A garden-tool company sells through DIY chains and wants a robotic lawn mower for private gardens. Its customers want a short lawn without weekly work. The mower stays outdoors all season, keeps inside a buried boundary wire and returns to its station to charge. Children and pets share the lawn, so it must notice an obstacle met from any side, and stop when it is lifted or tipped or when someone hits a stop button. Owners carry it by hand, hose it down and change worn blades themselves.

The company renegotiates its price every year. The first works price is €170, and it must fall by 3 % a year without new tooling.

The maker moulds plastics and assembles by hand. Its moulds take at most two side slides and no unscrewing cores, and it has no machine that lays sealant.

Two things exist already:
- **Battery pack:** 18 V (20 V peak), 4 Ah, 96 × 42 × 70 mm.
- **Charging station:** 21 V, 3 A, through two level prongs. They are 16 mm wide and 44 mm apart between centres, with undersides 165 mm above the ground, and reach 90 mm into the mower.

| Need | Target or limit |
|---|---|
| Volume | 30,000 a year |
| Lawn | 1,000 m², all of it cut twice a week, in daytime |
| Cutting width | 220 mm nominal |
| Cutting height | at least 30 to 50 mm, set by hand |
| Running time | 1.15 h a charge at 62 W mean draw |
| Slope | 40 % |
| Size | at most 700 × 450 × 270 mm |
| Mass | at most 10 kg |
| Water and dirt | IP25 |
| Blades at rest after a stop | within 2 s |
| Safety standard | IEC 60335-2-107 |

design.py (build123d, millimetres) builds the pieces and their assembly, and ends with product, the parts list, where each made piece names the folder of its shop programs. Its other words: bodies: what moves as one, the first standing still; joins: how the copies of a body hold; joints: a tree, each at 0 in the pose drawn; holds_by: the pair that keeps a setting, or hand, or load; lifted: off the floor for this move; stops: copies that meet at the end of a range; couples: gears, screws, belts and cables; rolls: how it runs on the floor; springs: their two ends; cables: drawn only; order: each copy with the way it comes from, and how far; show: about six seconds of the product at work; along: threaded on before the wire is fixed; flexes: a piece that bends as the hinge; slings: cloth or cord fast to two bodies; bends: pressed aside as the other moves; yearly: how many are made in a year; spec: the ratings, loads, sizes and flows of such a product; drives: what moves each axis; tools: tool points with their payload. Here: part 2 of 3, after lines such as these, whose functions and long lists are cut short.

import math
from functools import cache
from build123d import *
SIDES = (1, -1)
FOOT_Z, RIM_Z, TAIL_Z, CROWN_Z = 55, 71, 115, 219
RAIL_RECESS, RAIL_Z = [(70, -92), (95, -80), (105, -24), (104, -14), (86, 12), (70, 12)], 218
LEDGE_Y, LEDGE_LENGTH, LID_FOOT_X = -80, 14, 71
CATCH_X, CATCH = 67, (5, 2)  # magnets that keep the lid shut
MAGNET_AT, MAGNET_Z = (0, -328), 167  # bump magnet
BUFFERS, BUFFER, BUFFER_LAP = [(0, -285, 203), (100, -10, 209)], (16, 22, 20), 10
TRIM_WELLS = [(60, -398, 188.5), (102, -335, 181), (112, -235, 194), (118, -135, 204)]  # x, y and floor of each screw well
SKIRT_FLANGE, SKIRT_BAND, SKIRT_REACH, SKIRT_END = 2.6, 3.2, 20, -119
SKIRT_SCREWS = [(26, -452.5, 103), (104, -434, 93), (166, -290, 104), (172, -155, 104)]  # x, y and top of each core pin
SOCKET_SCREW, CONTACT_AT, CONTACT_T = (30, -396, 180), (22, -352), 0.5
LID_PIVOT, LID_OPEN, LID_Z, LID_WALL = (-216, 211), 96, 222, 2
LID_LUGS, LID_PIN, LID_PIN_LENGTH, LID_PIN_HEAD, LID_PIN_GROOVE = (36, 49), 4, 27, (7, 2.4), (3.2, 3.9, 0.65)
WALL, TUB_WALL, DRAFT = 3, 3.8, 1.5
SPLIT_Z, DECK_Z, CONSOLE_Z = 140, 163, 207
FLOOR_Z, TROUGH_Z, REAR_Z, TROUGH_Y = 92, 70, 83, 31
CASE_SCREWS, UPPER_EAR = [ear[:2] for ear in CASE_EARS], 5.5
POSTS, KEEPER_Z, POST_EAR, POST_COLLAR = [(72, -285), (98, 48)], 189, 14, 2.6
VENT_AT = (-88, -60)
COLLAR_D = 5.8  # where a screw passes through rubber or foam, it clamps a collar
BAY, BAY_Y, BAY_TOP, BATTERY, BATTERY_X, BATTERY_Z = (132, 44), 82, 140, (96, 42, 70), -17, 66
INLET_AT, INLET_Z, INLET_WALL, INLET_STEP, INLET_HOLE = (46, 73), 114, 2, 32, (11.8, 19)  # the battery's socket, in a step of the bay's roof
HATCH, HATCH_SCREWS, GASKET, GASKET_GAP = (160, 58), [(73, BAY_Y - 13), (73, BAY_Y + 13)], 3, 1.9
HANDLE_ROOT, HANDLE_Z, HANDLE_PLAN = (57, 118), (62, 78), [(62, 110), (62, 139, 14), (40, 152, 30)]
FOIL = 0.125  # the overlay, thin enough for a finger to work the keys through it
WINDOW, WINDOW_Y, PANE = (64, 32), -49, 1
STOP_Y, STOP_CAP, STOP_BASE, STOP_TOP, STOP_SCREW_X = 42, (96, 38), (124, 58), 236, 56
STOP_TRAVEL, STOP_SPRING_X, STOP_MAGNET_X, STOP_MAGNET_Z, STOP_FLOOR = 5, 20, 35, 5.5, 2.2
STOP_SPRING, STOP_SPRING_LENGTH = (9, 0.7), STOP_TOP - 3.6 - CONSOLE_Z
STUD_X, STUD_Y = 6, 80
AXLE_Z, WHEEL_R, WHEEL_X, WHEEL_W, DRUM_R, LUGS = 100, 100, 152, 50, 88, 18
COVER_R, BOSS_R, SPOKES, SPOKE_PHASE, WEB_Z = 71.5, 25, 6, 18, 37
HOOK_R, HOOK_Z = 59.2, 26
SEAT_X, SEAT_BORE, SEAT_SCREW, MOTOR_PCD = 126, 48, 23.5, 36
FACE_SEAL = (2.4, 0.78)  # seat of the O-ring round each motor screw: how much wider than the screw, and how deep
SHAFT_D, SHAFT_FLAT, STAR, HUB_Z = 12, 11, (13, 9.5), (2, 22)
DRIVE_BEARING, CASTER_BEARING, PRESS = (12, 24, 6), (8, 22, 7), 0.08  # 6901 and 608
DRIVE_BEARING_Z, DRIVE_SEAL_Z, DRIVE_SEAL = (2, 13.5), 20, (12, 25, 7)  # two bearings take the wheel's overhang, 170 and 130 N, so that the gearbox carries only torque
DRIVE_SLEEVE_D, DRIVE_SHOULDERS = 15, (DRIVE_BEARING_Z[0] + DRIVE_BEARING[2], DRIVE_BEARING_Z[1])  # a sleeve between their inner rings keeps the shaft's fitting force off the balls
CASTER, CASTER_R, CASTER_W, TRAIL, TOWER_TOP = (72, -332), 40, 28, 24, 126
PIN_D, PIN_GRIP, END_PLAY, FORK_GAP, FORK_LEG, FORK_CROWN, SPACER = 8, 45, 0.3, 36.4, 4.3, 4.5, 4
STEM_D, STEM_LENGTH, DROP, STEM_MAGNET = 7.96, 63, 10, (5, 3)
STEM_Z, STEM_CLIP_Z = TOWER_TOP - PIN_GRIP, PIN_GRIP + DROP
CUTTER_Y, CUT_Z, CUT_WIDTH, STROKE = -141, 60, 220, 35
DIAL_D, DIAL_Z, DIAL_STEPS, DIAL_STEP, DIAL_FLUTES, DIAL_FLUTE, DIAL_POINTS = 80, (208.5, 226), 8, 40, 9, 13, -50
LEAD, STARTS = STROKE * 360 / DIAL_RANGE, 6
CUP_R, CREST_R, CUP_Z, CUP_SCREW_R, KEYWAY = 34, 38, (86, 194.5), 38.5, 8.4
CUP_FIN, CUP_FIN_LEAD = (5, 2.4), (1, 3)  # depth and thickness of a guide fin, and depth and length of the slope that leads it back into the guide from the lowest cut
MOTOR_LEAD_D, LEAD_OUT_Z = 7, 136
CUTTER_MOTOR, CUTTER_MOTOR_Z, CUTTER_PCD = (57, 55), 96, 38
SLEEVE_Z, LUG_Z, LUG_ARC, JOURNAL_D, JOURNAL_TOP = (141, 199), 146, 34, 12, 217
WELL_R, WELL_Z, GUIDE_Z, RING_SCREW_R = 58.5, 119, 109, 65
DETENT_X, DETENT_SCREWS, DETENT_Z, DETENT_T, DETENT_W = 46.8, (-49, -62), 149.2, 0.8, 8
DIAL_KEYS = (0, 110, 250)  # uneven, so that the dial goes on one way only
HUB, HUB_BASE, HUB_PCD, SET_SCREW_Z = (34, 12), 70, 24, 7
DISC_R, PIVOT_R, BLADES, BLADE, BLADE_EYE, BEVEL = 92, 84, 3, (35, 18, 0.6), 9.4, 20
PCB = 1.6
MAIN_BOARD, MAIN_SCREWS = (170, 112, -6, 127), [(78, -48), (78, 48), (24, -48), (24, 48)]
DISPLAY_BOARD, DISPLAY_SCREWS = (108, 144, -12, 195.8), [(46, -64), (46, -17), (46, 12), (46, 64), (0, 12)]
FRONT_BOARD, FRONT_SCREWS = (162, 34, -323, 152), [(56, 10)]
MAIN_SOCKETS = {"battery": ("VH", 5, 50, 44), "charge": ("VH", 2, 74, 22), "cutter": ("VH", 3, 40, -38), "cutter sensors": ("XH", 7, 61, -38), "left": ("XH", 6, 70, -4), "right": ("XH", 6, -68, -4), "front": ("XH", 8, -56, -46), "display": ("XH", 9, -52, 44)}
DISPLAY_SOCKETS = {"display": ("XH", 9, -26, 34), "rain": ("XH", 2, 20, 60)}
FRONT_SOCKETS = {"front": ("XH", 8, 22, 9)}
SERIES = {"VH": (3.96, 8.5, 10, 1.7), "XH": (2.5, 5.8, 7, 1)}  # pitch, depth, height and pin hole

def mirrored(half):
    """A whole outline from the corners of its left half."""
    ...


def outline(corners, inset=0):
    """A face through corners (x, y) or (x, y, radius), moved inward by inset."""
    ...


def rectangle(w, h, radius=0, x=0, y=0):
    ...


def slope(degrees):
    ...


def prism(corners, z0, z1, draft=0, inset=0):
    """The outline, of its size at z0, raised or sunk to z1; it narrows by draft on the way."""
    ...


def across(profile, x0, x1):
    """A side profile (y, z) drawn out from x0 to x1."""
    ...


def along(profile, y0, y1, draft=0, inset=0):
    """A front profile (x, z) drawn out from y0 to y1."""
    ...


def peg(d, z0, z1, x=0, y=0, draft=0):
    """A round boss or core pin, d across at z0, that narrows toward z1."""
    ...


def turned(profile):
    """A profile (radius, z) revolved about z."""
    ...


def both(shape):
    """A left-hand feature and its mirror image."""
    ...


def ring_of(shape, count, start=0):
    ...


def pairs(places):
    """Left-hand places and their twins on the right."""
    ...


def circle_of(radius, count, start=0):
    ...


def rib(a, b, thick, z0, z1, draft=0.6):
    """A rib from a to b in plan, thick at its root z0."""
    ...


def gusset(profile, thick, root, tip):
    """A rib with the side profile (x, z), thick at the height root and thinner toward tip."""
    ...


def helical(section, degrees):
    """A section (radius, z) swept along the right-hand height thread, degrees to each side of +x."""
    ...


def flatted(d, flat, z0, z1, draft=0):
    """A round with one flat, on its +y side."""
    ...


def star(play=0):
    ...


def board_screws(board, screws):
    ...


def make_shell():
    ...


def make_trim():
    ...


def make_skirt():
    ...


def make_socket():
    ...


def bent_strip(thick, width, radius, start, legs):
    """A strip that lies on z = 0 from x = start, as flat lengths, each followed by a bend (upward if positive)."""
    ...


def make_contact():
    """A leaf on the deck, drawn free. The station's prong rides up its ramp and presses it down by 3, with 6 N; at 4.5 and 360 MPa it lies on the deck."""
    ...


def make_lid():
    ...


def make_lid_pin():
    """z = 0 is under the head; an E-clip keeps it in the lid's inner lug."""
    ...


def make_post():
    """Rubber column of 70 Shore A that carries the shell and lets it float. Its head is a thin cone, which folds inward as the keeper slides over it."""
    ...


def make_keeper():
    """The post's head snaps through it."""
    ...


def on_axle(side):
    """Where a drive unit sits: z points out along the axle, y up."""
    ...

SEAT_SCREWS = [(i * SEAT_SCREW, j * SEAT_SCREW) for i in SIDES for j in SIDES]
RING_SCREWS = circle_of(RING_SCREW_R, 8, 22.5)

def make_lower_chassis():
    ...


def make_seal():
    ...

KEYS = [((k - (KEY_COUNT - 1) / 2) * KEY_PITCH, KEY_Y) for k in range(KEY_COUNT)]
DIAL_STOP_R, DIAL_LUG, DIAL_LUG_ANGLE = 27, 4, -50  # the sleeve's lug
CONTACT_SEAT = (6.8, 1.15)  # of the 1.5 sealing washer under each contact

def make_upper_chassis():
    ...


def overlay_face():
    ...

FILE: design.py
def make_overlay():
    """One unbroken film seals window and keys; a finger presses it onto the switch under it."""
    with BuildPart() as part:
        extrude(overlay_face(), FOIL)
    return part.part


def make_pane():
    with BuildPart() as part:
        with BuildSketch():
            RectangleRounded(WINDOW[0] + 6, WINDOW[1] + 6, 4)
        extrude(amount=PANE)
    return part.part


def make_stop_base():
    """Stands on the console, at z = 0."""
    foot, height, cap = 1.5, 11, rectangle(*STOP_CAP, 5)
    with BuildPart() as part:
        add([prism(rectangle(*STOP_BASE, 15), 0, foot), prism(rectangle(*STOP_BASE, 15), foot, height, 27)])
        fillet(part.faces().sort_by(Axis.Z)[-1].edges(), 2)
        scallop = lambda inset, floor: both(prism(rectangle(24, 7.4, 3.6, x=STOP_SCREW_X + 8.3), floor, height + 1, -2, inset))
        add(prism(rectangle(*STOP_BASE, 15), 0, height - 2.2, 24, 2.4).cut(prism(cap, height, STOP_TRAVEL + 2, 1, -2.3), *scallop(-2, 0)), mode=Mode.SUBTRACT)
        add([prism(cap, 0, height + 1, 0.6, -0.5), prism(cap, 0, STOP_TRAVEL + 2, 1, -2), *scallop(0, STOP_FLOOR), *(peg(3.2, 0, 4, side * STOP_SCREW_X) for side in SIDES)], mode=Mode.SUBTRACT)
        add(both(prism(rectangle(6, 8, x=24, y=STOP_BASE[1] / 2), 0, 1, 3)), mode=Mode.SUBTRACT)  # drains
    return part.part


def make_stop_cap():
    """z = 0 is the console's face. A magnet stands near each end and either one stops the mower after 1.3 of travel; a press on any edge sinks one by 2.5 or more."""
    cap, top = rectangle(*STOP_CAP, 5), STOP_TOP - CONSOLE_Z
    with BuildPart() as part:
        add([prism(cap, STOP_TRAVEL, top - 5, 0.6), prism(cap, top - 5, top, 38, (top - 5 - STOP_TRAVEL) * slope(0.6)), prism(cap, STOP_TRAVEL, STOP_TRAVEL + 2, inset=-1.6)])
        add([prism(cap, STOP_TRAVEL, top - 6, 0.6, 2.2), prism(cap, top - 6, top - 2.4, 38, 2.2 + (top - 6 - STOP_TRAVEL) * slope(0.6))], mode=Mode.SUBTRACT)
        add([*both(peg(14, top - 2, STOP_MAGNET_Z, STOP_MAGNET_X, 0, 0.6)), *(peg(d, top - 2, top - depth, side * STOP_SPRING_X, 0, 1) for side in SIDES for d, depth in ((6.8, 12), (10, 3.6)))])
        add([*both(peg(10.25, STOP_MAGNET_Z, STOP_MAGNET_Z + 5, STOP_MAGNET_X, 0, 1)), *both(peg(9.4, STOP_MAGNET_Z, top - 2.4, STOP_MAGNET_X, 0, 1)), *(peg(3.4, top - 12, top - 2.4, side * STOP_SPRING_X, 0, 1) for side in SIDES)], mode=Mode.SUBTRACT)
    return part.part


def make_stop_spring():
    return make_ring(STOP_SPRING[0] - 2 * STOP_SPRING[1], STOP_SPRING[0], STOP_SPRING_LENGTH)


def make_hatch():
    """A tray under the battery, with its flange at z = 0. The walls keep the gasket squeezed between the screws, and ribs hold the pack."""
    tray, floor = rectangle(*BAY, 3), BATTERY_Z - 1 - (REAR_Z - GASKET_GAP)
    with BuildPart() as part:
        add([prism(rectangle(*HATCH, 9), 0, -WALL), prism(tray, 0, floor - WALL, 1, -WALL)])
        fillet(part.faces().sort_by(Axis.Z)[0].edges(), 3)
        add(prism(tray, 0, floor, 1), mode=Mode.SUBTRACT)
        add([rib((BATTERY_X - 40, y), (BATTERY_X + 40, y), 2, floor, floor + 1) for y in (-15, 0, 15)])
        add(rib((INLET_STEP + 0.4, -16), (INLET_STEP + 0.4, 16), 2, floor, floor + 10))
        add([peg(COLLAR_D, 0, GASKET_GAP, x, y - BAY_Y) for x, y in pairs(HATCH_SCREWS)])
        add([peg(3.2, GASKET_GAP, -WALL, x, y - BAY_Y) for x, y in pairs(HATCH_SCREWS)], mode=Mode.SUBTRACT)
    return part.part


def gasket_face():
    with BuildSketch() as sketch:
        RectangleRounded(*HATCH, 9)
        RectangleRounded(*BAY, 3, mode=Mode.SUBTRACT)
        with Locations(*((x, y - BAY_Y) for x, y in pairs(HATCH_SCREWS))):
            Circle(COLLAR_D / 2 + 0.1, mode=Mode.SUBTRACT)
    return sketch.sketch


def make_gasket():
    with BuildPart() as part:
        extrude(gasket_face(), GASKET)
    return part.part


def pad_face():
    return outline(rectangle(50, 34, 4))


def make_battery_pad():
    with BuildPart() as part:
        extrude(pad_face(), 6)
    return part.part


def make_handle():
    """A channel, open below, on two screwed posts."""
    low, high = HANDLE_Z
    x, y = HANDLE_ROOT
    plan, ahead = mirrored(HANDLE_PLAN), lambda edge: prism(rectangle(200, 60, y=edge - 30), low - 1, high + 1, -0.6)
    with BuildPart() as part:
        add(prism(plan, low, high, 1) - prism([(p[0], p[1] - 30 * (k in (0, 5)), *p[2:]) for k, p in enumerate(plan)], low, high, -1, 11) - ahead(y))
        fillet([e for e in part.faces().sort_by(Axis.Z)[-1].edges() if e.center().Y > y + 2], 2)
        add([peg(13, low, REAR_Z, side * x, y, 1) for side in SIDES])
        add(prism(plan, low, high - 2.8, 1, 2.8) - prism([(p[0], p[1] - 30 * (k in (0, 5)), *p[2:]) for k, p in enumerate(plan)], low, high, -1, 8.2) - ahead(y + 7), mode=Mode.SUBTRACT)
        add([h for side in SIDES for h in (peg(8.4, low, REAR_Z - 3, side * x, y, 0.6), peg(4.3, low, REAR_Z, side * x, y))], mode=Mode.SUBTRACT)
    return part.part


def board(size, screws, sockets):
    with BuildPart() as part:
        with BuildSketch():
            RectangleRounded(*size[:2], 3)
            with Locations(*pairs(screws)):
                Circle(1.6, mode=Mode.SUBTRACT)
            for series, ways, x, y in sockets.values():
                pitch, hole = SERIES[series][0], SERIES[series][3]
                with Locations((x, y)), GridLocations(pitch, 1, ways, 1):
                    Circle(hole / 2, mode=Mode.SUBTRACT)
        extrude(amount=PCB)
    return part.part


def make_main_board():
    return board(MAIN_BOARD, MAIN_SCREWS, MAIN_SOCKETS)


def make_display_board():
    return board(DISPLAY_BOARD, DISPLAY_SCREWS, DISPLAY_SOCKETS)


def make_front_board():
    return board(FRONT_BOARD, FRONT_SCREWS, FRONT_SOCKETS)


MOTOR_SCREWS = circle_of(MOTOR_PCD / 2, 4)


def make_drive_flange():
    """Carries gearmotor, both wheel bearings and lip seal; z = 0 lies on the chassis' seat."""
    seat, lip, shoulders, end = DRIVE_BEARING[1] - PRESS, DRIVE_SEAL[1] / 2, DRIVE_SHOULDERS, DRIVE_SEAL_Z + DRIVE_SEAL[2]
    square = rectangle(2 * SEAT_SCREW + 13, 2 * SEAT_SCREW + 13, 6.5)
    with BuildPart() as part:
        add(prism(square, 0, 8, 1))
        add(prism(square, 8, WALL, 1, 2.2), mode=Mode.SUBTRACT)
        add(turned([(21.2, 0), (SEAT_BORE / 2 - 0.15, 0), (SEAT_BORE / 2 - 0.25, -5.2), (SEAT_BORE / 2 - 0.9, -6), (21.4, -6)]))
        add([peg(29.8, 1, end, draft=0.6), *ring_of(gusset([(13, 1), (27, 1), (27, 7), (13, end - 3)], 2.4, 1, end), 4, 45)])
        add(turned([(0, -1), (seat / 2 + 0.5, -1), (seat / 2 + 0.5, 0), (seat / 2, 0.5), (seat / 2, shoulders[0]), (10.3, shoulders[0]), (10.2, shoulders[1]), (seat / 2, shoulders[1]), (seat / 2, DRIVE_SEAL_Z - 0.3), (seat / 2 + 0.2, DRIVE_SEAL_Z), (lip - 0.1, DRIVE_SEAL_Z), (lip, end - 0.5), (lip + 0.4, end), (0, end)]), mode=Mode.SUBTRACT)
        add([peg(4.3, 0, 9, x, y) for x, y in SEAT_SCREWS] + [h for x, y in MOTOR_SCREWS for h in (peg(3.2, 0, 9, x, y), peg(3 + FACE_SEAL[0], 0, FACE_SEAL[1], x, y))], mode=Mode.SUBTRACT)
    return part.part


def make_star_hub():
    with BuildPart() as part:
        add(prism(star(), *HUB_Z))
        add(flatted(SHAFT_D + 0.06, SHAFT_FLAT + 0.06, *HUB_Z), mode=Mode.SUBTRACT)
    return part.part


HOOK_ANGLE = SPOKE_PHASE + 180 / SPOKES


def make_wheel():
    """z runs outward along the axle, from the inner face."""
    mid, face, floor = WHEEL_W / 2, WHEEL_W - 1, HUB_Z[1]
    with BuildPart() as part:
        add(turned([(DRUM_R - 3.8, 1), (DRUM_R - 0.6, 1), (DRUM_R, mid), (DRUM_R - 0.6, face, 2), (78, face), (77.5, face - 1), (76, face - 1), (75.5, face), (COVER_R + 0.9, face), (COVER_R + 0.5, face - 2.4), (62, WEB_Z), (0, WEB_Z), (0, WEB_Z - 4), (63.6, WEB_Z - 4), (75, face - 4.6), (DRUM_R - 4.4, face - 4.6)]))
        add(prism(star(3.4), WEB_Z - 1, HUB_Z[0], 0.6))
        # Two staggered rows of lugs, each with a short return along the tread
        sections = [(0, WHEEL_R, 0), (0.3, WHEEL_R - 0.4, mid - 5), (0.35, WHEEL_R - 1.3, mid - 2.6), (0.4, WHEEL_R - 4, mid - 1.2)]  # thinning, tip radius and z
        lug = Solid.make_loft([Wire.make_polygon([(DRUM_R - 2, d - 2.5, z), (tip, d - 2.3, z), (tip, 2.3 - d, z), (DRUM_R - 2, 2.5 - d, z)]) for d, tip, z in sections], True)
        lug += prism([(DRUM_R - 2, 0), (WHEEL_R - 0.2, 0), (WHEEL_R - 1.5, 10), (DRUM_R - 2.5, 12)], 0, 3)
        add([Pos(0, 0, mid) * l for l in ring_of(lug, LUGS, -90) + ring_of(Rot(180, 0, 0) * lug, LUGS, -90 + 180 / LUGS)])
        hollow = turned([(14, floor), (30, 5), (DRUM_R - 2, 5), (DRUM_R - 2, face - 2), (75, face - 2), (63, WEB_Z - 1), (12, WEB_Z - 1), (12, floor + 1)])
        add([r & hollow for r in ring_of(rib((12, 0), (DRUM_R - 2, 0), 3, face - 2, 3), 2 * SPOKES, HOOK_ANGLE + 90 / SPOKES)])
        # Pockets for the cover's hooks
        add(ring_of(prism(rectangle(7.4, 13, 1, x=HOOK_R + 1.1), WEB_Z - 1, HOOK_Z, 0.6), 3, HOOK_ANGLE))
        add(ring_of(prism(rectangle(3.2, 8.8, x=HOOK_R + 1.3), HOOK_Z - 1, WEB_Z + 1, -0.6), 3, HOOK_ANGLE), mode=Mode.SUBTRACT)
        add([prism(star(0.05), floor, HUB_Z[0] - 1, -0.6), prism(star(), WEB_Z, floor + 3, 1), peg(5.4, floor, floor + 4)], mode=Mode.SUBTRACT)
    return part.part


def make_wheel_cover():
    top = WHEEL_W
    with BuildPart() as part:
        add(turned([(59.5, WEB_Z), (60, WEB_Z + 1.6), (68.5, top - 2.6), (69, top, 0.6), (COVER_R - 0.1, top, 0.8), (COVER_R, top - 3), (61.5, WEB_Z)]))
        spoke = [prism([(21, -11), (30, -13.5), (68.5, -13.5), (68.5, 13.5), (30, 13.5), (21, 11)], WEB_Z, top - 4.5, 10), prism([(28, -4), (39, -7.5), (69.5, -7), (69.5, 7), (39, 7.5), (28, 4)], top - 5, top - 0.6, 16)]
        add([s for body in spoke for s in ring_of(body, SPOKES, SPOKE_PHASE)])
        add(turned([(0, WEB_Z), (BOSS_R + 0.2, WEB_Z), (BOSS_R, top - 4, 1.5), (20.5, top - 3), (20, top - 1, 1), (10, top + 0.3, 60), (0, top + 0.3)]))
        inside = [prism([(20, -8), (30, -11.3), (65.5, -11.3), (65.5, 11.3), (30, 11.3), (20, 8)], WEB_Z, top - 6.6, 10), prism([(31, -2.6), (39.5, -5.7), (65, -5.3), (65, 5.3), (39.5, 5.7), (31, 2.6)], top - 7, top - 2.7, 16)]
        add([s for body in inside for s in ring_of(body, SPOKES, SPOKE_PHASE)], mode=Mode.SUBTRACT)
        add([turned([(0, WEB_Z), (BOSS_R - 1.9, WEB_Z), (BOSS_R - 2.1, top - 5.8), (18.5, top - 5), (18, top - 3), (9, top - 1.9), (0, top - 1.9)]), turned([(61.5, WEB_Z), (COVER_R, top - 3), (COVER_R + 2, top - 3), (COVER_R + 2, WEB_Z - 1), (61.5, WEB_Z - 1)])], mode=Mode.SUBTRACT)
        hook = along([(HOOK_R + 1.9, WEB_Z + 0.5), (HOOK_R + 0.2, WEB_Z + 0.5), (HOOK_R + 0.1, HOOK_Z - 0.1), (HOOK_R - 0.9, HOOK_Z - 0.1), (HOOK_R - 0.9, HOOK_Z - 1.1), (HOOK_R + 0.6, HOOK_Z - 3.8), (HOOK_R + 1.6, HOOK_Z - 3.8)], -5, 5)
        add(ring_of(hook & prism(rectangle(10, 7, x=HOOK_R), WEB_Z + 1, HOOK_Z - 4, 0.6), 3, HOOK_ANGLE))
    return part.part


def make_caster_fork():
    """The stem stands on the z axis and the wheel trails toward +y."""
    crown, half = FLOOR_Z - 4, FORK_GAP / 2 + FORK_LEG
    with BuildPart() as part:
        add(across([(-13, crown, 3), (-11, 66, 10), (TRAIL - 9, CASTER_R - 10, 7), (TRAIL + 10, CASTER_R - 10, 8), (TRAIL + 11, 60), (TRAIL + 12, crown, 3)], -30, 30))
        add(along(mirrored([(half, 20), (half, CASTER_R + 10), (half - 0.6, crown, 6)]), -30, 60), mode=Mode.INTERSECT)
        add(along(mirrored([(FORK_GAP / 2 + 0.2, 20), (FORK_GAP / 2 - 0.5, crown - FORK_CROWN, 3)]), -30, 60), mode=Mode.SUBTRACT)
        add([peg(16, crown - 1, STEM_Z, draft=1), peg(12.4, crown - 1, FLOOR_Z, draft=1)])
        add([peg(STEM_D - PRESS, 70, 100), Plane.YZ * peg(2 * PIN_R - PRESS, -30, 30, TRAIL, CASTER_R)], mode=Mode.SUBTRACT)
    return part.part


def make_caster_wheel():
    half, seat, width = CASTER_W / 2, CASTER_BEARING[1] - PRESS, CASTER_BEARING[2]
    section = [(9.6, 0), (9.8, half - width), (seat / 2, half - width), (seat / 2, half - 0.4), (seat / 2 + 0.4, half), (13.8, half), (14.1, 1.5, 1), (CASTER_R - 3.4, 1.5, 1), (CASTER_R - 3.1, 6), (CASTER_R - 3, half), (CASTER_R - 0.3, half, 2), (CASTER_R, 0)]
    with BuildPart() as part:
        add(turned(section))
        add(ring_of(rib((13, 0), (CASTER_R - 2, 0), 2, 1, half - 3), 6))
        mirror(about=Plane.XY)
    return part.part


PIN_R, PIN_HEAD, PIN_END, CLIP_GROOVE, CLIP_Z = PIN_D / 2 - 0.01, (12, 2.6), PIN_GRIP + 3.5, (7, 0.95), PIN_GRIP + END_PLAY


def headed_pin(r, clip_z, end):
    """The profile of a pin with a groove for an E-clip; z = 0 is under the head."""
    groove = CLIP_GROOVE[0] / 2
    return [(0, -PIN_HEAD[1]), (PIN_HEAD[0] / 2, -PIN_HEAD[1], 0.8), (PIN_HEAD[0] / 2, 0), (r, 0), (r, clip_z), (groove, clip_z), (groove, clip_z + CLIP_GROOVE[1]), (r, clip_z + CLIP_GROOVE[1]), (r, end - 0.6), (r - 0.6, end), (0, end)]


def make_caster_pin():
    """The caster's axle."""
    with BuildPart() as part:
        add(turned(headed_pin(PIN_R, CLIP_Z, PIN_END)))
    return part.part


def make_caster_stem():
    """Its tip holds the lift magnet, south pole up."""
    with BuildPart() as part:
        add(turned(headed_pin(STEM_D / 2, STEM_CLIP_Z, STEM_LENGTH)))
        add(peg(STEM_MAGNET[0] + 0.1, STEM_LENGTH, STEM_LENGTH - STEM_MAGNET[1]), mode=Mode.SUBTRACT)
    return part.part


CUTTER_SCREWS, CUP_SCREWS = circle_of(CUTTER_PCD / 2, 4, 45), circle_of(CUP_SCREW_R, 6)
PITCH = LEAD / STARTS
THREAD_TOP = LUG_Z + STROKE + PITCH / 2
LUG_ANGLE = 90 + (LUG_Z - (THREAD_TOP - 5.5 * PITCH)) * 360 / LEAD


def cup_pilots():
    """The screws' pilots, and a pin that cores each slanting boss."""
    low = CUP_Z[0]
    return [peg(2.3, low, low + 9.6, x, y) for x, y in CUP_SCREWS] + [peg(2.4, low, low + 9.6, x, y - math.copysign(5, y), 0.6) for x, y in CUP_SCREWS if abs(y) > 1]


def lead_slot():
    """Open to the cup's rim, so that the motor goes in with its lead and plugs."""
    width = MOTOR_LEAD_D + 0.6
    return along([(width / 2, LEAD_OUT_Z - width / 2, 3.6), (width / 2, CUP_Z[1] + 1), (-width / 2, CUP_Z[1] + 1), (-width / 2, LEAD_OUT_Z - width / 2, 3.6)], CUP_R - 6, CUP_R + 1, -1)

def make_motor_cup():
    """Carries the cutter motor. Its six-start thread stands in two sectors, so that a split tool can leave it."""
    low, top = CUP_Z
    with BuildPart() as part:
        add([turned([(0, low), (CUP_R, low), (CUP_R - 0.2, top), (0, top)]), peg(88, low, low + WALL)])
        turn = helical([(CUP_R - 1, -2.9), (CREST_R, -0.9), (CREST_R, 0.9), (CUP_R - 1, 2.9)], 64)
        turn &= prism([(0, -29.5), (45, -28.5), (45, 28.5), (0, 29.5)], -20, 20)
        turn -= prism([(0, -KEYWAY / 2 + 0.4), (45, -KEYWAY / 2 - 0.1), (45, KEYWAY / 2 + 0.1), (0, KEYWAY / 2 - 0.4)], -20, 20)
        add([Pos(0, 0, THREAD_TOP - k * PITCH) * Rot(0, 0, side * 90) * piece for k in range(7) for side in SIDES for piece in turn.solids()])
        # Rails beside the key and the lead, fins at the tool's split, and the shield's bosses
        rail = prism([(CUP_R - 2, KEYWAY / 2 - 0.05), (CREST_R - 0.6, KEYWAY / 2 + 0.05), (CREST_R - 0.6, KEYWAY / 2 + 2.3), (CUP_R - 2, KEYWAY / 2 + 2.5)], low + 1, SLEEVE_Z[0] - 7)
        root, tip = CREST_R - CUP_FIN[0], SLEEVE_Z[0] - 3
        fin = along([(root, low + 1), (CREST_R, low + 1), (CREST_R, tip - CUP_FIN_LEAD[1]), (CREST_R - CUP_FIN_LEAD[0], tip), (root, tip)], -CUP_FIN[1] / 2, CUP_FIN[1] / 2)
        add([Rot(0, 0, side * 90) * r for side in SIDES for r in (rail, rail.mirror(Plane.XZ))] + both(fin))
        boss = prism([(-10, -3.15), (3.2, -3, 2.8), (3.2, 3, 2.8), (-10, 3.15)], low + 1, low + 11.4)
        add([Pos(x, y) * Rot(0, 0, math.copysign(90, y) if abs(y) > 1 else 90 - math.copysign(90, x)) * boss for x, y in CUP_SCREWS])
        # The motor's room, and the floor with its pilot and seal seat
        floor = CUTTER_MOTOR_Z
        add([turned([(0, top), (0, low - 1), (7, low - 1), (7, low + 1), (11, low + 1), (11, floor - 2), (12.55, floor - 2), (12.55, floor), (CUP_R - 3.7, floor, 0.8), (CUP_R - 2.7, top)]), turned([(14, low), (CUP_R - 3, low), (CUP_R - 3.2, floor - WALL), (14.2, floor - WALL)])], mode=Mode.SUBTRACT)
        add(peg(27.8, low + 1, low - 0.6) - peg(14, low + 1, low - 0.6))
        add([h for x, y in CUTTER_SCREWS for h in (peg(4.3, low, floor, x, y), peg(4 + FACE_SEAL[0], floor - FACE_SEAL[1], floor, x, y))] + cup_pilots(), mode=Mode.SUBTRACT)
        add(lead_slot(), mode=Mode.SUBTRACT)
    return part.part


SLEEVE_R, NOTCH_W = CREST_R + 1, 5


def lug_window(deeper=0):
    """The way of the tool's blade down to one lug."""
    low, top, spread = SLEEVE_Z[0] + 1, SLEEVE_Z[1] + 1, slope(LUG_ARC / 2 + 1)
    band = turned([(CUP_R, low), (SLEEVE_R + 0.1 + deeper, low), (SLEEVE_R + 0.7 + deeper, top), (CUP_R - 0.6, top)])
    return Rot(0, 0, 180) * band & prism([(x, side * x * spread) for x, side in ((20, -1), (60, -1), (60, 1), (20, 1))], low, top, -0.6)


def dial_keys(low, play=0):
    return [Rot(0, 0, angle) * prism(rectangle(4, 2.4, x=JOURNAL_D / 2 + 0.2), low, JOURNAL_TOP, -0.6, -play) for angle in DIAL_KEYS]


def make_height_sleeve():
    """The nut of the height thread: six lugs, each moulded through a window in the top."""
    low, top = SLEEVE_Z
    with BuildPart() as part:
        add(turned([(SLEEVE_R + 0.2, low), (48.8, low), (48.8, low + 3), (SLEEVE_R + 3.3, low + 3), (SLEEVE_R + 2.6, top, 1), (JOURNAL_D / 2 + 0.08, top), (JOURNAL_D / 2 - 0.08, JOURNAL_TOP - 0.5), (JOURNAL_D / 2 - 0.6, JOURNAL_TOP), (1.62, JOURNAL_TOP), (1.5, JOURNAL_TOP - 12), (0, JOURNAL_TOP - 12), (0, top + 4), (3, top + 4), (3.1, top - WALL), (SLEEVE_R - 0.4, top - WALL)]))
        add(ring_of(lug_window(), STARTS, LUG_ANGLE), mode=Mode.SUBTRACT)
        lug = helical([(CUP_R + 0.6, -1.3), (CREST_R, -2.65), (SLEEVE_R + 1.2, -2.65), (SLEEVE_R + 1.2, 2.65), (CREST_R, 2.65), (CUP_R + 0.6, 1.3)], LUG_ARC / 2)
        add(ring_of(Pos(0, 0, LUG_Z) * lug, STARTS, LUG_ANGLE))
        add(Rot(0, 0, DIAL_LUG_ANGLE) * prism(rectangle(8, DIAL_LUG, x=DIAL_STOP_R), top - 1, top + 4))
        # One notch for each cutting height, and the keyways by which the dial turns it
        add([Rot(0, 0, -k * DIAL_STEP) * prism(rectangle(8, NOTCH_W, x=46.7), low, low + 3) for k in range(DIAL_STEPS)], mode=Mode.SUBTRACT)
        add([Rot(0, 0, DIAL_POINTS) * key for key in dial_keys(DIAL_Z[0] - 0.3, 0.1)], mode=Mode.SUBTRACT)
    return part.part


INSERT = (52, 12, 2)
INSERT_HOOK = (6, 7)  # width and length of its two hooks


def make_dial():
    """The insert lies along x."""
    (low, top), r = DIAL_Z, DIAL_D / 2
    end, floor, (wide, long) = INSERT[0] / 2 + 0.15, top - INSERT[2], INSERT_HOOK
    with BuildPart() as part:
        add(turned([(0, low), (r, low), (r - 1, top - 4, 2), (r - 6, top - 1.2, 3), (29, top - 1.2), (28.3, top), (0, top)]))
        add(ring_of(prism(rectangle(10, DIAL_FLUTE, 2, x=r + 2.6), low + 2.5, top, -8), DIAL_FLUTES, 20), mode=Mode.SUBTRACT)
        ribs = [peg(JOURNAL_D + 5, low, top, draft=-1), prism(rectangle(INSERT[0] + 4, INSERT[1] + 4, 4), top - INSERT[2] - 2, top, -1), *ring_of(prism(rectangle(10, DIAL_FLUTE, 2, x=r + 2.6), low, top, -8, -1.6), DIAL_FLUTES, 20)]
        ribs += both(prism(rectangle(7.2, wide + 4.6, 1, end - 1.4), top, floor - long, 0.6))
        add(turned([(0, low), (r - 2.4, low), (r - 3.3, top - 5.6), (r - 7, top - 3.6), (27, top - 3.6), (26.5, top - 2.4), (0, top - 2.4)]).cut(*ribs), mode=Mode.SUBTRACT)
        add([peg(JOURNAL_D + 0.1, low, JOURNAL_TOP, draft=0.6).cut(*dial_keys(low)), peg(4.3, low, top), peg(9, JOURNAL_TOP + 2.5, top, draft=-1)], mode=Mode.SUBTRACT)
        add([prism(rectangle(*INSERT[:2], 2), floor, top, inset=-0.15), *both(prism(rectangle(2.8, wide + 0.4, x=end - 1.4), floor, floor - long, -0.6))], mode=Mode.SUBTRACT)
    return part.part


def make_dial_insert():
    """Covers the dial's screw. The barbs slope both ways, so that it can be prised out."""
    end, (wide, long) = INSERT[0] / 2, INSERT_HOOK
    hook = along([(end - 1.3, 0), (end, 0), (end + 0.07, 0.1 - long), (end + 0.7, -long - 0.55), (end + 0.7, -long - 0.9), (end - 0.2, -long - 2.6), (end - 1.15, -long - 2.6)], -wide, wide)
    with BuildPart() as part:
        with BuildSketch():
            RectangleRounded(*INSERT[:2], 2)
        extrude(amount=INSERT[2] + 0.2)
        add(both(hook & prism(rectangle(10, wide, x=end), 0, -long - 3, 0.6)))
    return part.part


DETENT_BEND, DETENT_START, DETENT_LEGS, DETENT_SET = 3.2, -5, [(23, -5), (38.4, -40), (0.9, 90), (3, 0)], 4.5


def make_detent_spring():
    """Drawn as it sits; the first bend is made DETENT_SET degrees further, which presses the nose into the sleeve's notches with 7 N."""
    with BuildPart() as part:
        add(bent_strip(DETENT_T, DETENT_W, DETENT_BEND, DETENT_START, DETENT_LEGS))
        with Locations((0, 0), (DETENT_SCREWS[0] - DETENT_SCREWS[1], 0)):
            Cylinder(1.5, 3, mode=Mode.SUBTRACT)
    return part.part


SHIELD_Z, RING_Z = CUP_Z[0] - 1.5, FLOOR_Z - 1.5
BELLOWS_WALL, BEAD, BEAD_R = 1.2, (1.8, 2), (42.9, 60.1)  # width and height of the two beads, which the collars let be squeezed by a quarter, and their radii
RING_FLOOR, RING_DEPTH, RING_PARTING = 2.6, 7, -1.2
SHIELD_WALL, SHIELD_RIM_Z, SHIELD_CHORD = 2.5, CUT_Z + 6, 104.5


def make_bellows():
    """One rolling fold between the cup and the chassis floor. Its outer leg is 20 long and gives up half the stroke, 17.5."""
    inner, outer, top, wall = 45, WELL_R - 1, WELL_Z - 1, BELLOWS_WALL
    half, (wide, high) = (outer - inner) / 2 - 0.3, BEAD
    with BuildPart() as part:
        add(turned([(31, SHIELD_Z), (inner + wall, SHIELD_Z, 1.5), (inner + wall + 0.3, top - wall, half - wall - 0.2), (outer - wall - 0.3, top - wall, half - wall - 0.2), (outer - wall, RING_Z, 1.5), (RING_SCREW_R + 6, RING_Z), (RING_SCREW_R + 6, RING_Z + wall), (outer, RING_Z + wall), (outer - 0.3, top, half - 0.2), (inner + 0.3, top, half - 0.2), (inner, SHIELD_Z + wall), (31, SHIELD_Z + wall)]))
        add([turned([(r - wide / 2, z + 1), (r + wide / 2, z + 1), (r + wide / 2 - 0.2, z + high, 0.5), (r - wide / 2 + 0.2, z + high, 0.5)]) for r, z in zip(BEAD_R, (SHIELD_Z, RING_Z))])
        add([peg(COLLAR_D + 0.2, 80, FLOOR_Z + 1, x, y) for x, y in RING_SCREWS + CUP_SCREWS], mode=Mode.SUBTRACT)
    return part.part


def make_bellows_ring():
    """A channel, open below: under the bead's 1.2 N/mm it bows 0.01 between two screws."""
    inner, outer = WELL_R - 0.5, RING_SCREW_R + 6
    with BuildPart() as part:
        add(turned([(inner, 0, 1), (outer, 0), (outer, RING_PARTING), (outer - 0.1, -RING_DEPTH), (outer - 2, -RING_DEPTH), (outer - 2.1, -RING_FLOOR), (inner + 2.3, -RING_FLOOR), (inner + 2.2, -RING_DEPTH), (inner + 0.1, -RING_DEPTH, 1), (inner, RING_PARTING)]))
        add([peg(COLLAR_D, 0, FLOOR_Z - RING_Z, x, y) for x, y in RING_SCREWS])
        with Locations(*RING_SCREWS):
            Hole(1.6)
    return part.part


def make_shield():
    """Covers the disc and rises and falls with it. Its rim ends 6 above the blades, so that grass comes in upright and clippings fly out; behind, it is cut back for the gearmotors' trough."""
    r, rim, wall, roof = CUT_WIDTH / 2 + 3, SHIELD_RIM_Z, SHIELD_WALL, SHIELD_Z - 5.5
    ahead = lambda inset: prism(rectangle(300, 300, y=SHIELD_CHORD - 150), rim, SHIELD_Z + 1, 1, inset)
    with BuildPart() as part:
        add(turned([(24, rim), (r + wall, rim), (r + wall - 0.3, roof - 1.5, 4), (54, roof, 3), (48, SHIELD_Z, 3), (24, SHIELD_Z)]) & ahead(0))
        add(turned([(0, rim), (r, rim), (r - 0.2, roof - 1.5 - wall, 1.5), (53, roof - wall, 5), (47, SHIELD_Z - wall, 1), (0, SHIELD_Z - wall)]) & ahead(wall), mode=Mode.SUBTRACT)
        add(turned([(BEAD_R[0] - 1, SHIELD_Z - 1), (BEAD_R[0] + 1.2, SHIELD_Z - 1), (BEAD_R[0] + 1.1, SHIELD_Z - 8), (BEAD_R[0] - 0.9, SHIELD_Z - 8)]))  # backs the bellows' bead
        add([peg(COLLAR_D, SHIELD_Z, CUP_Z[0], x, y) for x, y in CUP_SCREWS])
        add([peg(3.2, SHIELD_Z - 4, CUP_Z[0], x, y) for x, y in CUP_SCREWS], mode=Mode.SUBTRACT)
    return part.part


HUB_SCREWS, HUB_SPIGOT = circle_of(HUB_PCD / 2, 3, 30), (14, 2.5)


def make_cutter_hub():
    """z = 0 is the face that the disc is screwed to."""
    d, height = HUB
    with BuildPart() as part:
        Cylinder(d / 2, height, align=(Align.CENTER, Align.CENTER, Align.MIN))
        Cylinder(HUB_SPIGOT[0] / 2, HUB_SPIGOT[1], align=(Align.CENTER, Align.CENTER, Align.MAX))
        chamfer(part.faces().sort_by(Axis.Z)[0].edges() + part.edges().filter_by(lambda e: abs(e.length - d * math.pi) < 0.1), 0.5)
        Hole(4)
        with Locations(*HUB_SCREWS):
            Hole(2)
        add(Plane.XZ * peg(4, 0, -d, 0, SET_SCREW_Z), mode=Mode.SUBTRACT)
    return part.part


PIVOTS = circle_of(PIVOT_R, BLADES)


def make_cutter_disc():
    rim = CUT_Z + 1
    with BuildPart() as part:
        add(turned([(HUB_SPIGOT[0] / 2 + 0.05, HUB_BASE), (46, HUB_BASE, 20), (72, rim + WALL, 20), (DISC_R, rim + WALL), (DISC_R, rim), (71.6, rim, 20), (45.6, HUB_BASE - WALL, 20), (HUB_SPIGOT[0] / 2 + 0.05, HUB_BASE - WALL)]))
        add([peg(12.6, rim + 1, rim + 7, x, y, 1) for x, y in PIVOTS])
        add(ring_of(prism([(PIVOT_R + x, y) for x, y in circle_of(4.1, 6)], rim + WALL, rim + 8), BLADES), mode=Mode.SUBTRACT)
        add([peg(4.2, CUT_Z, HUB_BASE + 1, x, y) for x, y in PIVOTS + HUB_SCREWS], mode=Mode.SUBTRACT)
    return part.part


BLADE_HOLE = 6.2


def make_blade():
    """Razor blade, ground along both sides; it pivots on the z axis."""
    length, width, thick = BLADE
    with BuildPart() as part:
        with BuildSketch():
            with Locations((length / 2 - BLADE_EYE, 0)):
                RectangleRounded(length, width, 0.5)
            Circle(BLADE_HOLE / 2, mode=Mode.SUBTRACT)
        extrude(amount=thick)
        add([across([(side * width / 2, 0.05), (side * (width / 2 - 1 / slope(BEVEL)), 1.05), (side * width / 2, 1.05)], -20, 40) for side in SIDES], mode=Mode.SUBTRACT)
    return part.part


def make_ring(bore, outside, width):
    with BuildPart() as part:
        with BuildSketch():
            Circle(outside / 2)
            Circle(bore / 2, mode=Mode.SUBTRACT)
        extrude(amount=width)
    return part.part


def make_outer_ring(bore, outside, width):
    """A ball bearing's outer ring with its two recessed seals."""
    with BuildPart() as part:
        add(make_ring(bore, outside, width))
        add([peg(outside - 3, z, z + 0.4) for z in (0, width - 0.4)], mode=Mode.SUBTRACT)
    return part.part


def make_pan_screw(d, length, head, high, pointed=False):
    """ISO 7045, or ISO 7049 with its point; the head has a cross recess."""
    tip = [(0.1 * d, -length), (d / 2, 0.8 * d - length)] if pointed else [(0.39 * d, -length), (d / 2, 0.12 * d - length)]
    with BuildPart() as part:
        add(turned([(0, -length), *tip, (d / 2, 0), (head / 2, 0), (head / 2, 0.5 * high), (0.32 * head, high), (0, high)]))
        add(prism(rectangle(0.9 * d, 0.22 * d), 0.4 * high, high) + prism(rectangle(0.22 * d, 0.9 * d), 0.4 * high, high), mode=Mode.SUBTRACT)
    return part.part


def make_nut(d, flats, height):
    with BuildPart() as part:
        with BuildSketch():
            RegularPolygon(flats / 2, 6, major_radius=False)
            Circle(d / 2, mode=Mode.SUBTRACT)
        extrude(amount=height)
    return part.part


def make_rod(d, z0, z1, edge=0.2):
    with BuildPart() as part:
        add(peg(d, z0, z1))
        chamfer(part.edges().filter_by(GeomType.CIRCLE), edge)
    return part.part


def make_o_ring(bore, cord):
    with BuildPart() as part:
        Torus((bore + cord) / 2, cord / 2)
    return part.part


def make_lip_seal(shaft, outside, width):
    with BuildPart() as part:
        add(turned([(outside / 2, 0), (outside / 2, width), (shaft / 2 + 0.8, width), (shaft / 2, 2.4), (shaft / 2, 1.6), (shaft / 2 + 1.6, 1.2), (shaft / 2 + 2, width - 1.5), (outside / 2 - 1.4, width - 1.5), (outside / 2 - 1.4, 0)]))
    return part.part


def make_e_clip(groove, outside, mouth, thick):
    """DIN 6799; it opens toward +x."""
    with BuildPart() as part:
        with BuildSketch():
            Circle(outside / 2)
            Circle(groove / 2, mode=Mode.SUBTRACT)
            with Locations((outside / 2, 0)):
                Rectangle(outside, mouth, mode=Mode.SUBTRACT)
        extrude(amount=thick)
    return part.part


def make_blade_screw():
    """z = 0 is the shoulder's seat."""
    with BuildPart() as part:
        add(turned([(0, -9), (1.6, -9), (2, -8.6), (2, 0), (3, 0), (3, 1), (5, 1), (5, 2.4), (3.4, 3.6), (0, 3.6)]))
        add(prism(rectangle(4, 1), 2, 4) + prism(rectangle(1, 4), 2, 4), mode=Mode.SUBTRACT)
    return part.part


GEARMOTOR_END, SHAFT_END = -108, WHEEL_X - SEAT_X + HUB_Z[1] - 0.3


def make_gearmotor():
    """Mounting plate, 32 mm gearbox, 36 mm motor and encoder; z = 0 is the mounting face."""
    with BuildPart() as part:
        add(turned([(6.05, 1.4), (10.4, 1.4), (10.4, 2), (11.6, 2), (11.9, 1.6), (11.9, 0), (21, 0), (21, -7), (16, -7), (16, -40), (18, -40), (18, -97, 1), (15, -97), (15, GEARMOTOR_END, 1), (0, GEARMOTOR_END), (0, -8), (6.05, -8)]))
        add([peg(3, 0, -6, x, y) for x, y in MOTOR_SCREWS], mode=Mode.SUBTRACT)
    return part.part


def make_gearmotor_shaft():
    with BuildPart() as part:
        add(make_rod(SHAFT_D, -7.9, SHAFT_END, 0.5))
        add([prism(rectangle(20, 4, y=SHAFT_FLAT - SHAFT_D / 2 + 2), WHEEL_X - SEAT_X + HUB_Z[0], SHAFT_END), peg(5, SHAFT_END, SHAFT_END - 12)], mode=Mode.SUBTRACT)
    return part.part


def make_cutter_motor():
    """z = 0 is the mounting face; the shaft points down."""
    d, length = CUTTER_MOTOR
    with BuildPart() as part:
        add(turned([(4.05, -2), (12.5, -2), (12.5, 0), (d / 2, 0, 1), (d / 2, 10), (d / 2 - 0.5, 10), (d / 2 - 0.5, length - 12), (d / 2, length - 12), (d / 2, length, 2), (0, length), (0, 40), (4.05, 40)]))
        add([peg(4, 0, 8.5, x, y) for x, y in CUTTER_SCREWS], mode=Mode.SUBTRACT)
    return part.part


def make_cutter_rotor():
    """The flat has a shoulder at each end, so that the hub stays on even if its set screw slackens."""
    end, flat = HUB_BASE - HUB_SPIGOT[1] - CUTTER_MOTOR_Z, HUB_BASE + SET_SCREW_Z - CUTTER_MOTOR_Z
    with BuildPart() as part:
        add(make_rod(7.98, end, 39.9, 0.5))
        add(prism(rectangle(10, 2, y=4.5), flat - 2.5, flat + 2.5), mode=Mode.SUBTRACT)
    return part.part


def make_battery():
    with BuildPart() as part:
        Box(*BATTERY, align=(Align.CENTER, Align.CENTER, Align.MIN))
        fillet(part.edges().filter_by(Axis.Z), 9)
    return part.part


def make_display():
    with BuildPart() as part:
        Box(WINDOW[0] + 6, WINDOW[1] + 6, CONSOLE_Z - WALL - DISPLAY_BOARD[3] - PCB - 0.3, align=(Align.CENTER, Align.CENTER, Align.MIN))
    return part.part


def make_tower_cap():
    """z = 0 is the top of the caster tower that it is stretched over."""
    with BuildPart() as part:
        roof = STEM_Z + STEM_LENGTH + 1.5 - TOWER_TOP
        add(turned([(13.5, -8), (15, -8), (15, roof + 1.5, 2), (0, roof + 1.5), (0, roof), (13.5, roof, 0.6)]))
    return part.part


def make_buffer():
    """A rubber ferrule, stretched over its tower; z = 0 is its top."""
    bore, outside, height = BUFFER
    with BuildPart() as part:
        add(turned([(bore / 2, -height), (outside / 2, -height), (outside / 2, 0, 2), (0, 0), (0, -3), (bore / 2, -3)]))
    return part.part


def make_ring_terminal():
    with BuildPart() as part:
        add([peg(6, 0, 0.8), prism(rectangle(7, 3.4, x=4.5), 0, 0.8), prism(rectangle(5, 3.4, 0.5, x=8), 0, 3)])
        Hole(1.6)
    return part.part


def plug_outline(series, ways):
    pitch, depth = SERIES[series][:2]
    w = (ways - 1) * pitch / 2 + 1.5
    return [(w, -depth / 2 + 1.6), (w - 0.7, -depth / 2 + 0.9), (0.7 - w, -depth / 2 + 0.9), (-w, -depth / 2 + 1.6), (-w, depth / 2 - 0.9), (w, depth / 2 - 0.9)]


def make_board_socket(series, ways):
    pitch, depth, height, _ = SERIES[series]
    with BuildPart() as part:
        add(prism(rectangle((ways - 1) * pitch + 4.9, depth), 0, height))
        add(prism(plug_outline(series, ways), 2, height), mode=Mode.SUBTRACT)
    return part.part


def make_plug(series, ways):
    """Keyed by two cut corners."""
    with BuildPart() as part:
        add(prism(plug_outline(series, ways), 2, SERIES[series][2] + 3, inset=-0.02))
    return part.part


# Mini-Fit Jr. connector of the battery, 2 x 3 ways at 4.2 pitch; z = 0 is the top of the bay's step
BAY_SOCKET_SIZE, BAY_SOCKET_Z, BAY_PLUG_SIZE, BAY_PLUG_Z = (11.6, 15.8), (-14, 10), (9.6, 13.8), (-25, -5)


def make_bay_socket():
    """Goes in from above, up to its flange, and two ears snap under the step. The plug's latch catches in the window on its -x side."""
    (w, h), (low, top), edge = BAY_SOCKET_SIZE, BAY_SOCKET_Z, INLET_HOLE[1] / 2
    ear = across([(h / 2 - 0.5, low), (edge - 0.2, low), (edge - 0.1, -INLET_WALL - 3), (edge + 0.5, -INLET_WALL - 0.7), (edge + 0.5, -INLET_WALL - 0.05), (edge - 0.1, -INLET_WALL - 0.05), (edge - 0.1, -0.6), (edge - 0.9, -0.6), (edge - 0.9, low + 1.5), (h / 2 - 0.5, low + 1.5)], -2.5, 2.5)
    with BuildPart() as part:
        add([prism(rectangle(w, h), low, top), prism(rectangle(w + 3, 2 * edge + 3), 0, 1.2), ear, ear.mirror(Plane.XZ)])
        add(prism(rectangle(*BAY_PLUG_SIZE), low, BAY_PLUG_Z[1], inset=-0.05), mode=Mode.SUBTRACT)
        add(prism(rectangle(2, 3.4, x=-w / 2), low + 2.5, low + 4.5), mode=Mode.SUBTRACT)
    return part.part


def make_battery_plug():
    """Pushed in; a thumb on its latch frees it."""
    (w, h), (low, top), side, mouth = BAY_PLUG_SIZE, BAY_PLUG_Z, -BAY_SOCKET_SIZE[0] / 2, BAY_SOCKET_Z[0]
    latch = along([(-w / 2 + 0.5, low + 2), (-w / 2 + 0.5, low + 3.5), (side - 0.1, low + 3.5), (side - 0.1, mouth + 2.55), (side + 0.6, mouth + 2.55), (side + 0.6, mouth + 3), (side - 0.1, mouth + 4.3), (side - 1.1, mouth + 4.3), (side - 1.1, low + 2)], -1.6, 1.6)
    with BuildPart() as part:
        add([prism(rectangle(w, h), low, top), latch])
    return part.part


# Tactile switch under each key
SWITCH_BODY, SWITCH_BUTTON, SWITCH_HEIGHT, SWITCH_TRAVEL, SWITCH_LEGS = (6, 3.5), 3.5, 9.5, 0.25, (9, 4.5)


def make_switch_body():
    (side, high), (span, pitch) = SWITCH_BODY, SWITCH_LEGS
    with BuildPart() as part:
        add([prism(rectangle(side, side), 0, high), *(prism(rectangle(span, 0.7, y=k * pitch / 2), 0, 0.3) for k in SIDES)])
        add(peg(SWITCH_BUTTON + 0.2, high, high - 1.3), mode=Mode.SUBTRACT)
    return part.part


def make_switch_button():
    return make_rod(SWITCH_BUTTON, SWITCH_BODY[1] - 0.8, SWITCH_HEIGHT, 0.15)


# Places
CUTTER = Pos(0, CUTTER_Y)
FLIP = Rot(180, 0, 0)
AXLES = [on_axle(side) for side in SIDES]
WHEELS = [axle * Pos(0, 0, WHEEL_X - SEAT_X) for axle in AXLES]
STEMS = [Pos(x, y) for x, y in pairs([CASTER])]
SPINDLES = [stem * Pos(0, TRAIL, CASTER_R) * Rot(0, 90, 0) for stem in STEMS]
CASTER_SEATS = [stem * Pos(0, 0, z) for stem in STEMS for z in (FLOOR_Z, TOWER_TOP - CASTER_BEARING[2])] + [spindle * Pos(0, 0, z) for spindle in SPINDLES for z in (-CASTER_W / 2, CASTER_W / 2 - CASTER_BEARING[2])]
CASTER_PINS = [spindle * Pos(0, 0, -PIN_GRIP / 2) for spindle in SPINDLES]
CASTER_CLIPS = [stem * Pos(0, 0, STEM_Z + STEM_CLIP_Z) for stem in STEMS] + [pin * Pos(0, 0, CLIP_Z) for pin in CASTER_PINS]
CONTACTS = [Pos(x, y, DECK_Z) * Rot(0, 0, -90) for x, y in pairs([CONTACT_AT])]
STUDS = [Pos(side * STUD_X, STUD_Y, CONSOLE_Z + 1.4) for side in SIDES]
MOTOR_SEATS = [axle * Pos(x, y, WALL) for axle in AXLES for x, y in MOTOR_SCREWS]
CUTTER_SEATS = [CUTTER * Pos(x, y, CUTTER_MOTOR_Z - WALL) * FLIP for x, y in CUTTER_SCREWS]
SEALED = Pos(0, 0, 0.8)  # a head on its sealing washer, squeezed by a fifth
INLET = Pos(*INLET_AT, INLET_Z)
SWITCHES = [Pos(x, y, DISPLAY_BOARD[3] + PCB) for x, y in KEYS]
LID_PINS = [Location(Plane((side * (LID_LUGS[0] - 1.9), *LID_PIVOT), (0, 0, 1), (side, 0, 0))) for side in SIDES]
# Behind each contact and rain stud: a wave washer, then the ring terminal locked between two nuts
NUT_Z, TERMINAL_Z = (0.5, 3.7), 2.9
TERMINALS = [Pos(side * x, y, z - WALL) * Rot(0, 0, 90 - 90 * side) * FLIP for x, y, z in ((*CONTACT_AT, DECK_Z), (STUD_X, STUD_Y, CONSOLE_Z)) for side in SIDES]
MAIN_TOP = Pos(0, MAIN_BOARD[2], MAIN_BOARD[3] + PCB)
DISPLAY_UNDER = Pos(0, DISPLAY_BOARD[2], DISPLAY_BOARD[3])
FRONT_PARTS = Pos(0, FRONT_BOARD[2], FRONT_BOARD[3]) * Rot(0, 180, 0)
SOCKETS = {
    **{("main", name): (spec[:2], MAIN_TOP * Pos(*spec[2:])) for name, spec in MAIN_SOCKETS.items()},
    **{("display", name): (spec[:2], DISPLAY_UNDER * Pos(*spec[2:]) * Rot(0, 180, 0)) for name, spec in DISPLAY_SOCKETS.items()},
    **{("front", name): (spec[:2], FRONT_PARTS * Pos(*spec[2:])) for name, spec in FRONT_SOCKETS.items()},
}
SOCKET_KINDS = sorted({kind for kind, _ in SOCKETS.values()})
POST_SCREWS = [(x, y + side * POST_EAR) for x, y in pairs(POSTS) for side in SIDES]

# Thread-forming screws, by what they hold
CASE_SCREW_PLACES = {
    "left seat": [AXLES[0] * Pos(x, y, WALL) for x, y in SEAT_SCREWS],
    "right seat": [AXLES[1] * Pos(x, y, WALL) for x, y in SEAT_SCREWS],
    "case": [Pos(x, y, SPLIT_Z + WALL) for x, y in pairs(CASE_SCREWS)],
    "handle": [Pos(x, y, REAR_Z - 3) * FLIP for x, y in pairs([HANDLE_ROOT])],
    "dial": [CUTTER * Pos(0, 0, JOURNAL_TOP + 2.5)],
    "skirt": [Pos(x, y, RIM_Z - SKIRT_FLANGE) * FLIP for x, y, _ in pairs(SKIRT_SCREWS)],
}
LONG_SCREW_PLACES = {
    "ring": [CUTTER * Pos(x, y, RING_Z - RING_FLOOR) * FLIP for x, y in RING_SCREWS],
    "shield": [CUTTER * Pos(x, y, SHIELD_Z - SHIELD_WALL) * FLIP for x, y in CUP_SCREWS],
    "hatch": [Pos(x, y, REAR_Z - GASKET_GAP - WALL) * FLIP for x, y in pairs(HATCH_SCREWS)],
    "socket": [Pos(x, y, z - 0.1) * FLIP for x, y, z in pairs([SOCKET_SCREW])],
    "keepers": [Pos(x, y, KEEPER_Z) * FLIP for x, y in POST_SCREWS],
}
SMALL_SCREW_PLACES = {
    "detent": [CUTTER * Pos(DETENT_X, y, DETENT_Z + DETENT_T) for y in DETENT_SCREWS],
    "main board": [Pos(x, y, MAIN_BOARD[3] + PCB) for x, y in board_screws(MAIN_BOARD, MAIN_SCREWS)],
    "display board": [Pos(x, y, DISPLAY_BOARD[3]) * FLIP for x, y in board_screws(DISPLAY_BOARD, DISPLAY_SCREWS)],
    "front board": [Pos(x, y, FRONT_BOARD[3]) * FLIP for x, y in board_screws(FRONT_BOARD, FRONT_SCREWS)],
    "stop base": [Pos(x, y, CONSOLE_Z + STOP_FLOOR) for x, y in pairs([(STOP_SCREW_X, STOP_Y)])],
    "posts": [Pos(x, y, DECK_Z + POST_COLLAR + 0.8) for x, y in POST_SCREWS],
    "trim": [Pos(x, y, z - 2) * FLIP for x, y, z in pairs(TRIM_WELLS)],
}

if __name__ == "__main__":
    wheel, cover, hub, flange, gearmotor, shaft = make_wheel(), make_wheel_cover(), make_star_hub(), make_drive_flange(), make_gearmotor(), make_gearmotor_shaft()
    fork, caster_wheel, caster_pin, e_clip, spacer = make_caster_fork(), make_caster_wheel(), make_caster_pin(), make_e_clip(7, 14, 5.8, 0.9), make_ring(PIN_D + 0.2, 12, SPACER)
    stem_sleeve, axle_sleeve = (make_ring(PIN_D + 0.2, 12, span - 2 * CASTER_BEARING[2]) for span in (TOWER_TOP - FLOOR_Z, CASTER_W))
    drive_sleeve = make_ring(SHAFT_D + 0.2, DRIVE_SLEEVE_D, DRIVE_SHOULDERS[1] - DRIVE_SHOULDERS[0])
    post, keeper, contact, blade, spring = make_post(), make_keeper(), make_contact(), make_blade(), make_stop_spring()
    drive_inner, drive_outer, caster_inner, caster_outer = make_ring(12, 15.8, 6), make_outer_ring(16.4, 24, 6), make_ring(8, 12.5, 7), make_outer_ring(13.1, 22, 7)
    drive_seal, flange_ring, washer, tower_cap, terminal = make_lip_seal(*DRIVE_SEAL), make_o_ring(47, 2), make_ring(5.3, 15, 1.2), make_tower_cap(), make_ring_terminal()
    case_screw, long_screw, small_screw = make_pan_screw(3.9, 13, 7.4, 3.2, True), make_pan_screw(2.9, 13, 5.5, 2.4, True), make_pan_screw(2.9, 9.5, 5.5, 2.4, True)
    m3, m4, m5, blade_screw = make_pan_screw(3, 8, 5.6, 2.4), make_pan_screw(4, 10, 8, 3.1), make_pan_screw(5, 12, 9.5, 3.7), make_blade_screw()

    stud, contact_seal, m3_nut, lock_nut = make_pan_screw(3, 12, 5.6, 2.4), make_ring(3, 6, 1.5), make_nut(3, 5.5, 2.4), make_nut(4, 7, 5)
    caster_stem, stem_magnet, buffer, switch_body, switch_button = make_caster_stem(), make_rod(STEM_MAGNET[0], 0, STEM_MAGNET[1]), make_buffer(), make_switch_body(), make_switch_button()
    stud_seal, wave_washer, post_washer, m3_ring, m4_ring = make_ring(3, 6, 1), make_ring(3.2, 7, 0.5), make_ring(3.2, 9, 0.8), make_o_ring(3, 1), make_o_ring(4, 1)
    lid_pin, lid_clip, catch, magnet = make_lid_pin(), make_e_clip(3.2, 7, 2.7, 0.6), make_rod(CATCH[0], 0, CATCH[1]), make_rod(10, 0, 5)
    sockets, plugs = {kind: make_board_socket(*kind) for kind in SOCKET_KINDS}, {kind: make_plug(*kind) for kind in SOCKET_KINDS}

    def fitted(parts, *kind):
        return [place * parts[kind] for own, place in SOCKETS.values() if own == kind]

    assembly = Compound(children=[
        make_lower_chassis(),  # Lower chassis-1
        make_upper_chassis(),  # Upper chassis-1
        make_seal(),  # Perimeter seal-1
        make_handle(),  # Handle-1
        Pos(0, BAY_Y, REAR_Z - GASKET_GAP) * make_hatch(),  # Battery hatch-1
        Pos(0, BAY_Y, REAR_Z - (GASKET + GASKET_GAP) / 2) * make_gasket(),  # Hatch gasket-1
        Pos(BATTERY_X, BAY_Y, BATTERY_Z) * make_battery(),  # Battery-1
        Pos(BATTERY_X, BAY_Y, BAY_TOP - 6) * make_battery_pad(),  # Battery pad-1
        INLET * make_bay_socket(),  # Bay socket-1
        INLET * make_battery_plug(),  # Battery plug-1
        Pos(*VENT_AT, DECK_Z) * make_rod(12, 0, 0.3, 0.1),  # Vent-1
        make_shell(),  # Shell-1
        make_trim(),  # Trim-1
        make_skirt(),  # Skirt-1
        make_socket(),  # Nose socket-1
        *[place * contact for place in CONTACTS],  # Charging contact
        make_lid(),  # Lid-1
        *[place * lid_pin for place in LID_PINS],  # Lid pin
        *[place * Pos(0, 0, LID_PIN_GROOVE[1]) * lid_clip for place in LID_PINS],  # Lid clip
        *[Pos(side * CATCH_X, LEDGE_Y, z) * catch for z in (RAIL_Z - CATCH[1], RAIL_Z + 0.3) for side in SIDES],  # Catch magnet
        Pos(*MAGNET_AT, MAGNET_Z) * magnet,  # Shell magnet-1
        *[Pos(*place) * buffer for place in pairs(BUFFERS)],  # Buffer
        *[Pos(x, y, DECK_Z + POST_COLLAR) * post_washer for x, y in POST_SCREWS],  # Post washer
        *[Pos(x, y, DECK_Z) * post for x, y in pairs(POSTS)],  # Shell post
        *[Pos(x, y, KEEPER_Z) * keeper for x, y in pairs(POSTS)],  # Post keeper
        Pos(0, 0, CONSOLE_Z) * make_overlay(),  # Overlay-1
        Pos(0, WINDOW_Y, CONSOLE_Z - PANE) * make_pane(),  # Display pane-1
        Pos(0, WINDOW_Y, DISPLAY_BOARD[3] + PCB) * make_display(),  # Display-1
        *[place * switch_body for place in SWITCHES],  # Key switch
        *[place * switch_button for place in SWITCHES],  # Key button
        Pos(0, STOP_Y, CONSOLE_Z) * make_stop_base(),  # Stop base-1
        Pos(0, STOP_Y, CONSOLE_Z) * make_stop_cap(),  # Stop cap-1
        *[Pos(side * STOP_MAGNET_X, STOP_Y, CONSOLE_Z + STOP_MAGNET_Z) * magnet for side in SIDES],  # Stop magnet
        *[Pos(side * STOP_SPRING_X, STOP_Y, CONSOLE_Z) * spring for side in SIDES],  # Stop spring
        *[place * SEALED * stud for place in STUDS],  # Rain stud
        *[place * stud_seal for place in STUDS],  # Stud seal
        *[place * Pos(0, 0, -CONTACT_SEAT[1]) * contact_seal for place in CONTACTS],  # Contact seal
        *[place * Pos(0, 0, CONTACT_T) * stud for place in CONTACTS],  # Contact screw
        *[place * wave_washer for place in TERMINALS],  # Wave washer
        *[place * Pos(0, 0, TERMINAL_Z) * terminal for place in TERMINALS],  # Ring terminal
        *[place * Pos(0, 0, z) * m3_nut for z in NUT_Z for place in TERMINALS],  # Terminal nut
        *[axle * flange for axle in AXLES],  # Drive flange
        *[axle * gearmotor for axle in AXLES],  # Gearmotor
        *[axle * shaft for axle in AXLES],  # Gearmotor shaft
        *[axle * Pos(0, 0, z) * drive_inner for z in DRIVE_BEARING_Z for axle in AXLES],  # Wheel bearing inner
        *[axle * Pos(0, 0, z) * drive_outer for z in DRIVE_BEARING_Z for axle in AXLES],  # Wheel bearing outer
        *[axle * Pos(0, 0, DRIVE_SHOULDERS[0]) * drive_sleeve for axle in AXLES],  # Drive sleeve
        *[axle * Pos(0, 0, DRIVE_SEAL_Z) * drive_seal for axle in AXLES],  # Drive seal
        *[axle * Pos(0, 0, -1.3) * flange_ring for axle in AXLES],  # Flange O-ring
        *[place * hub for place in WHEELS],  # Star hub
        *[place * wheel for place in WHEELS],  # Drive wheel
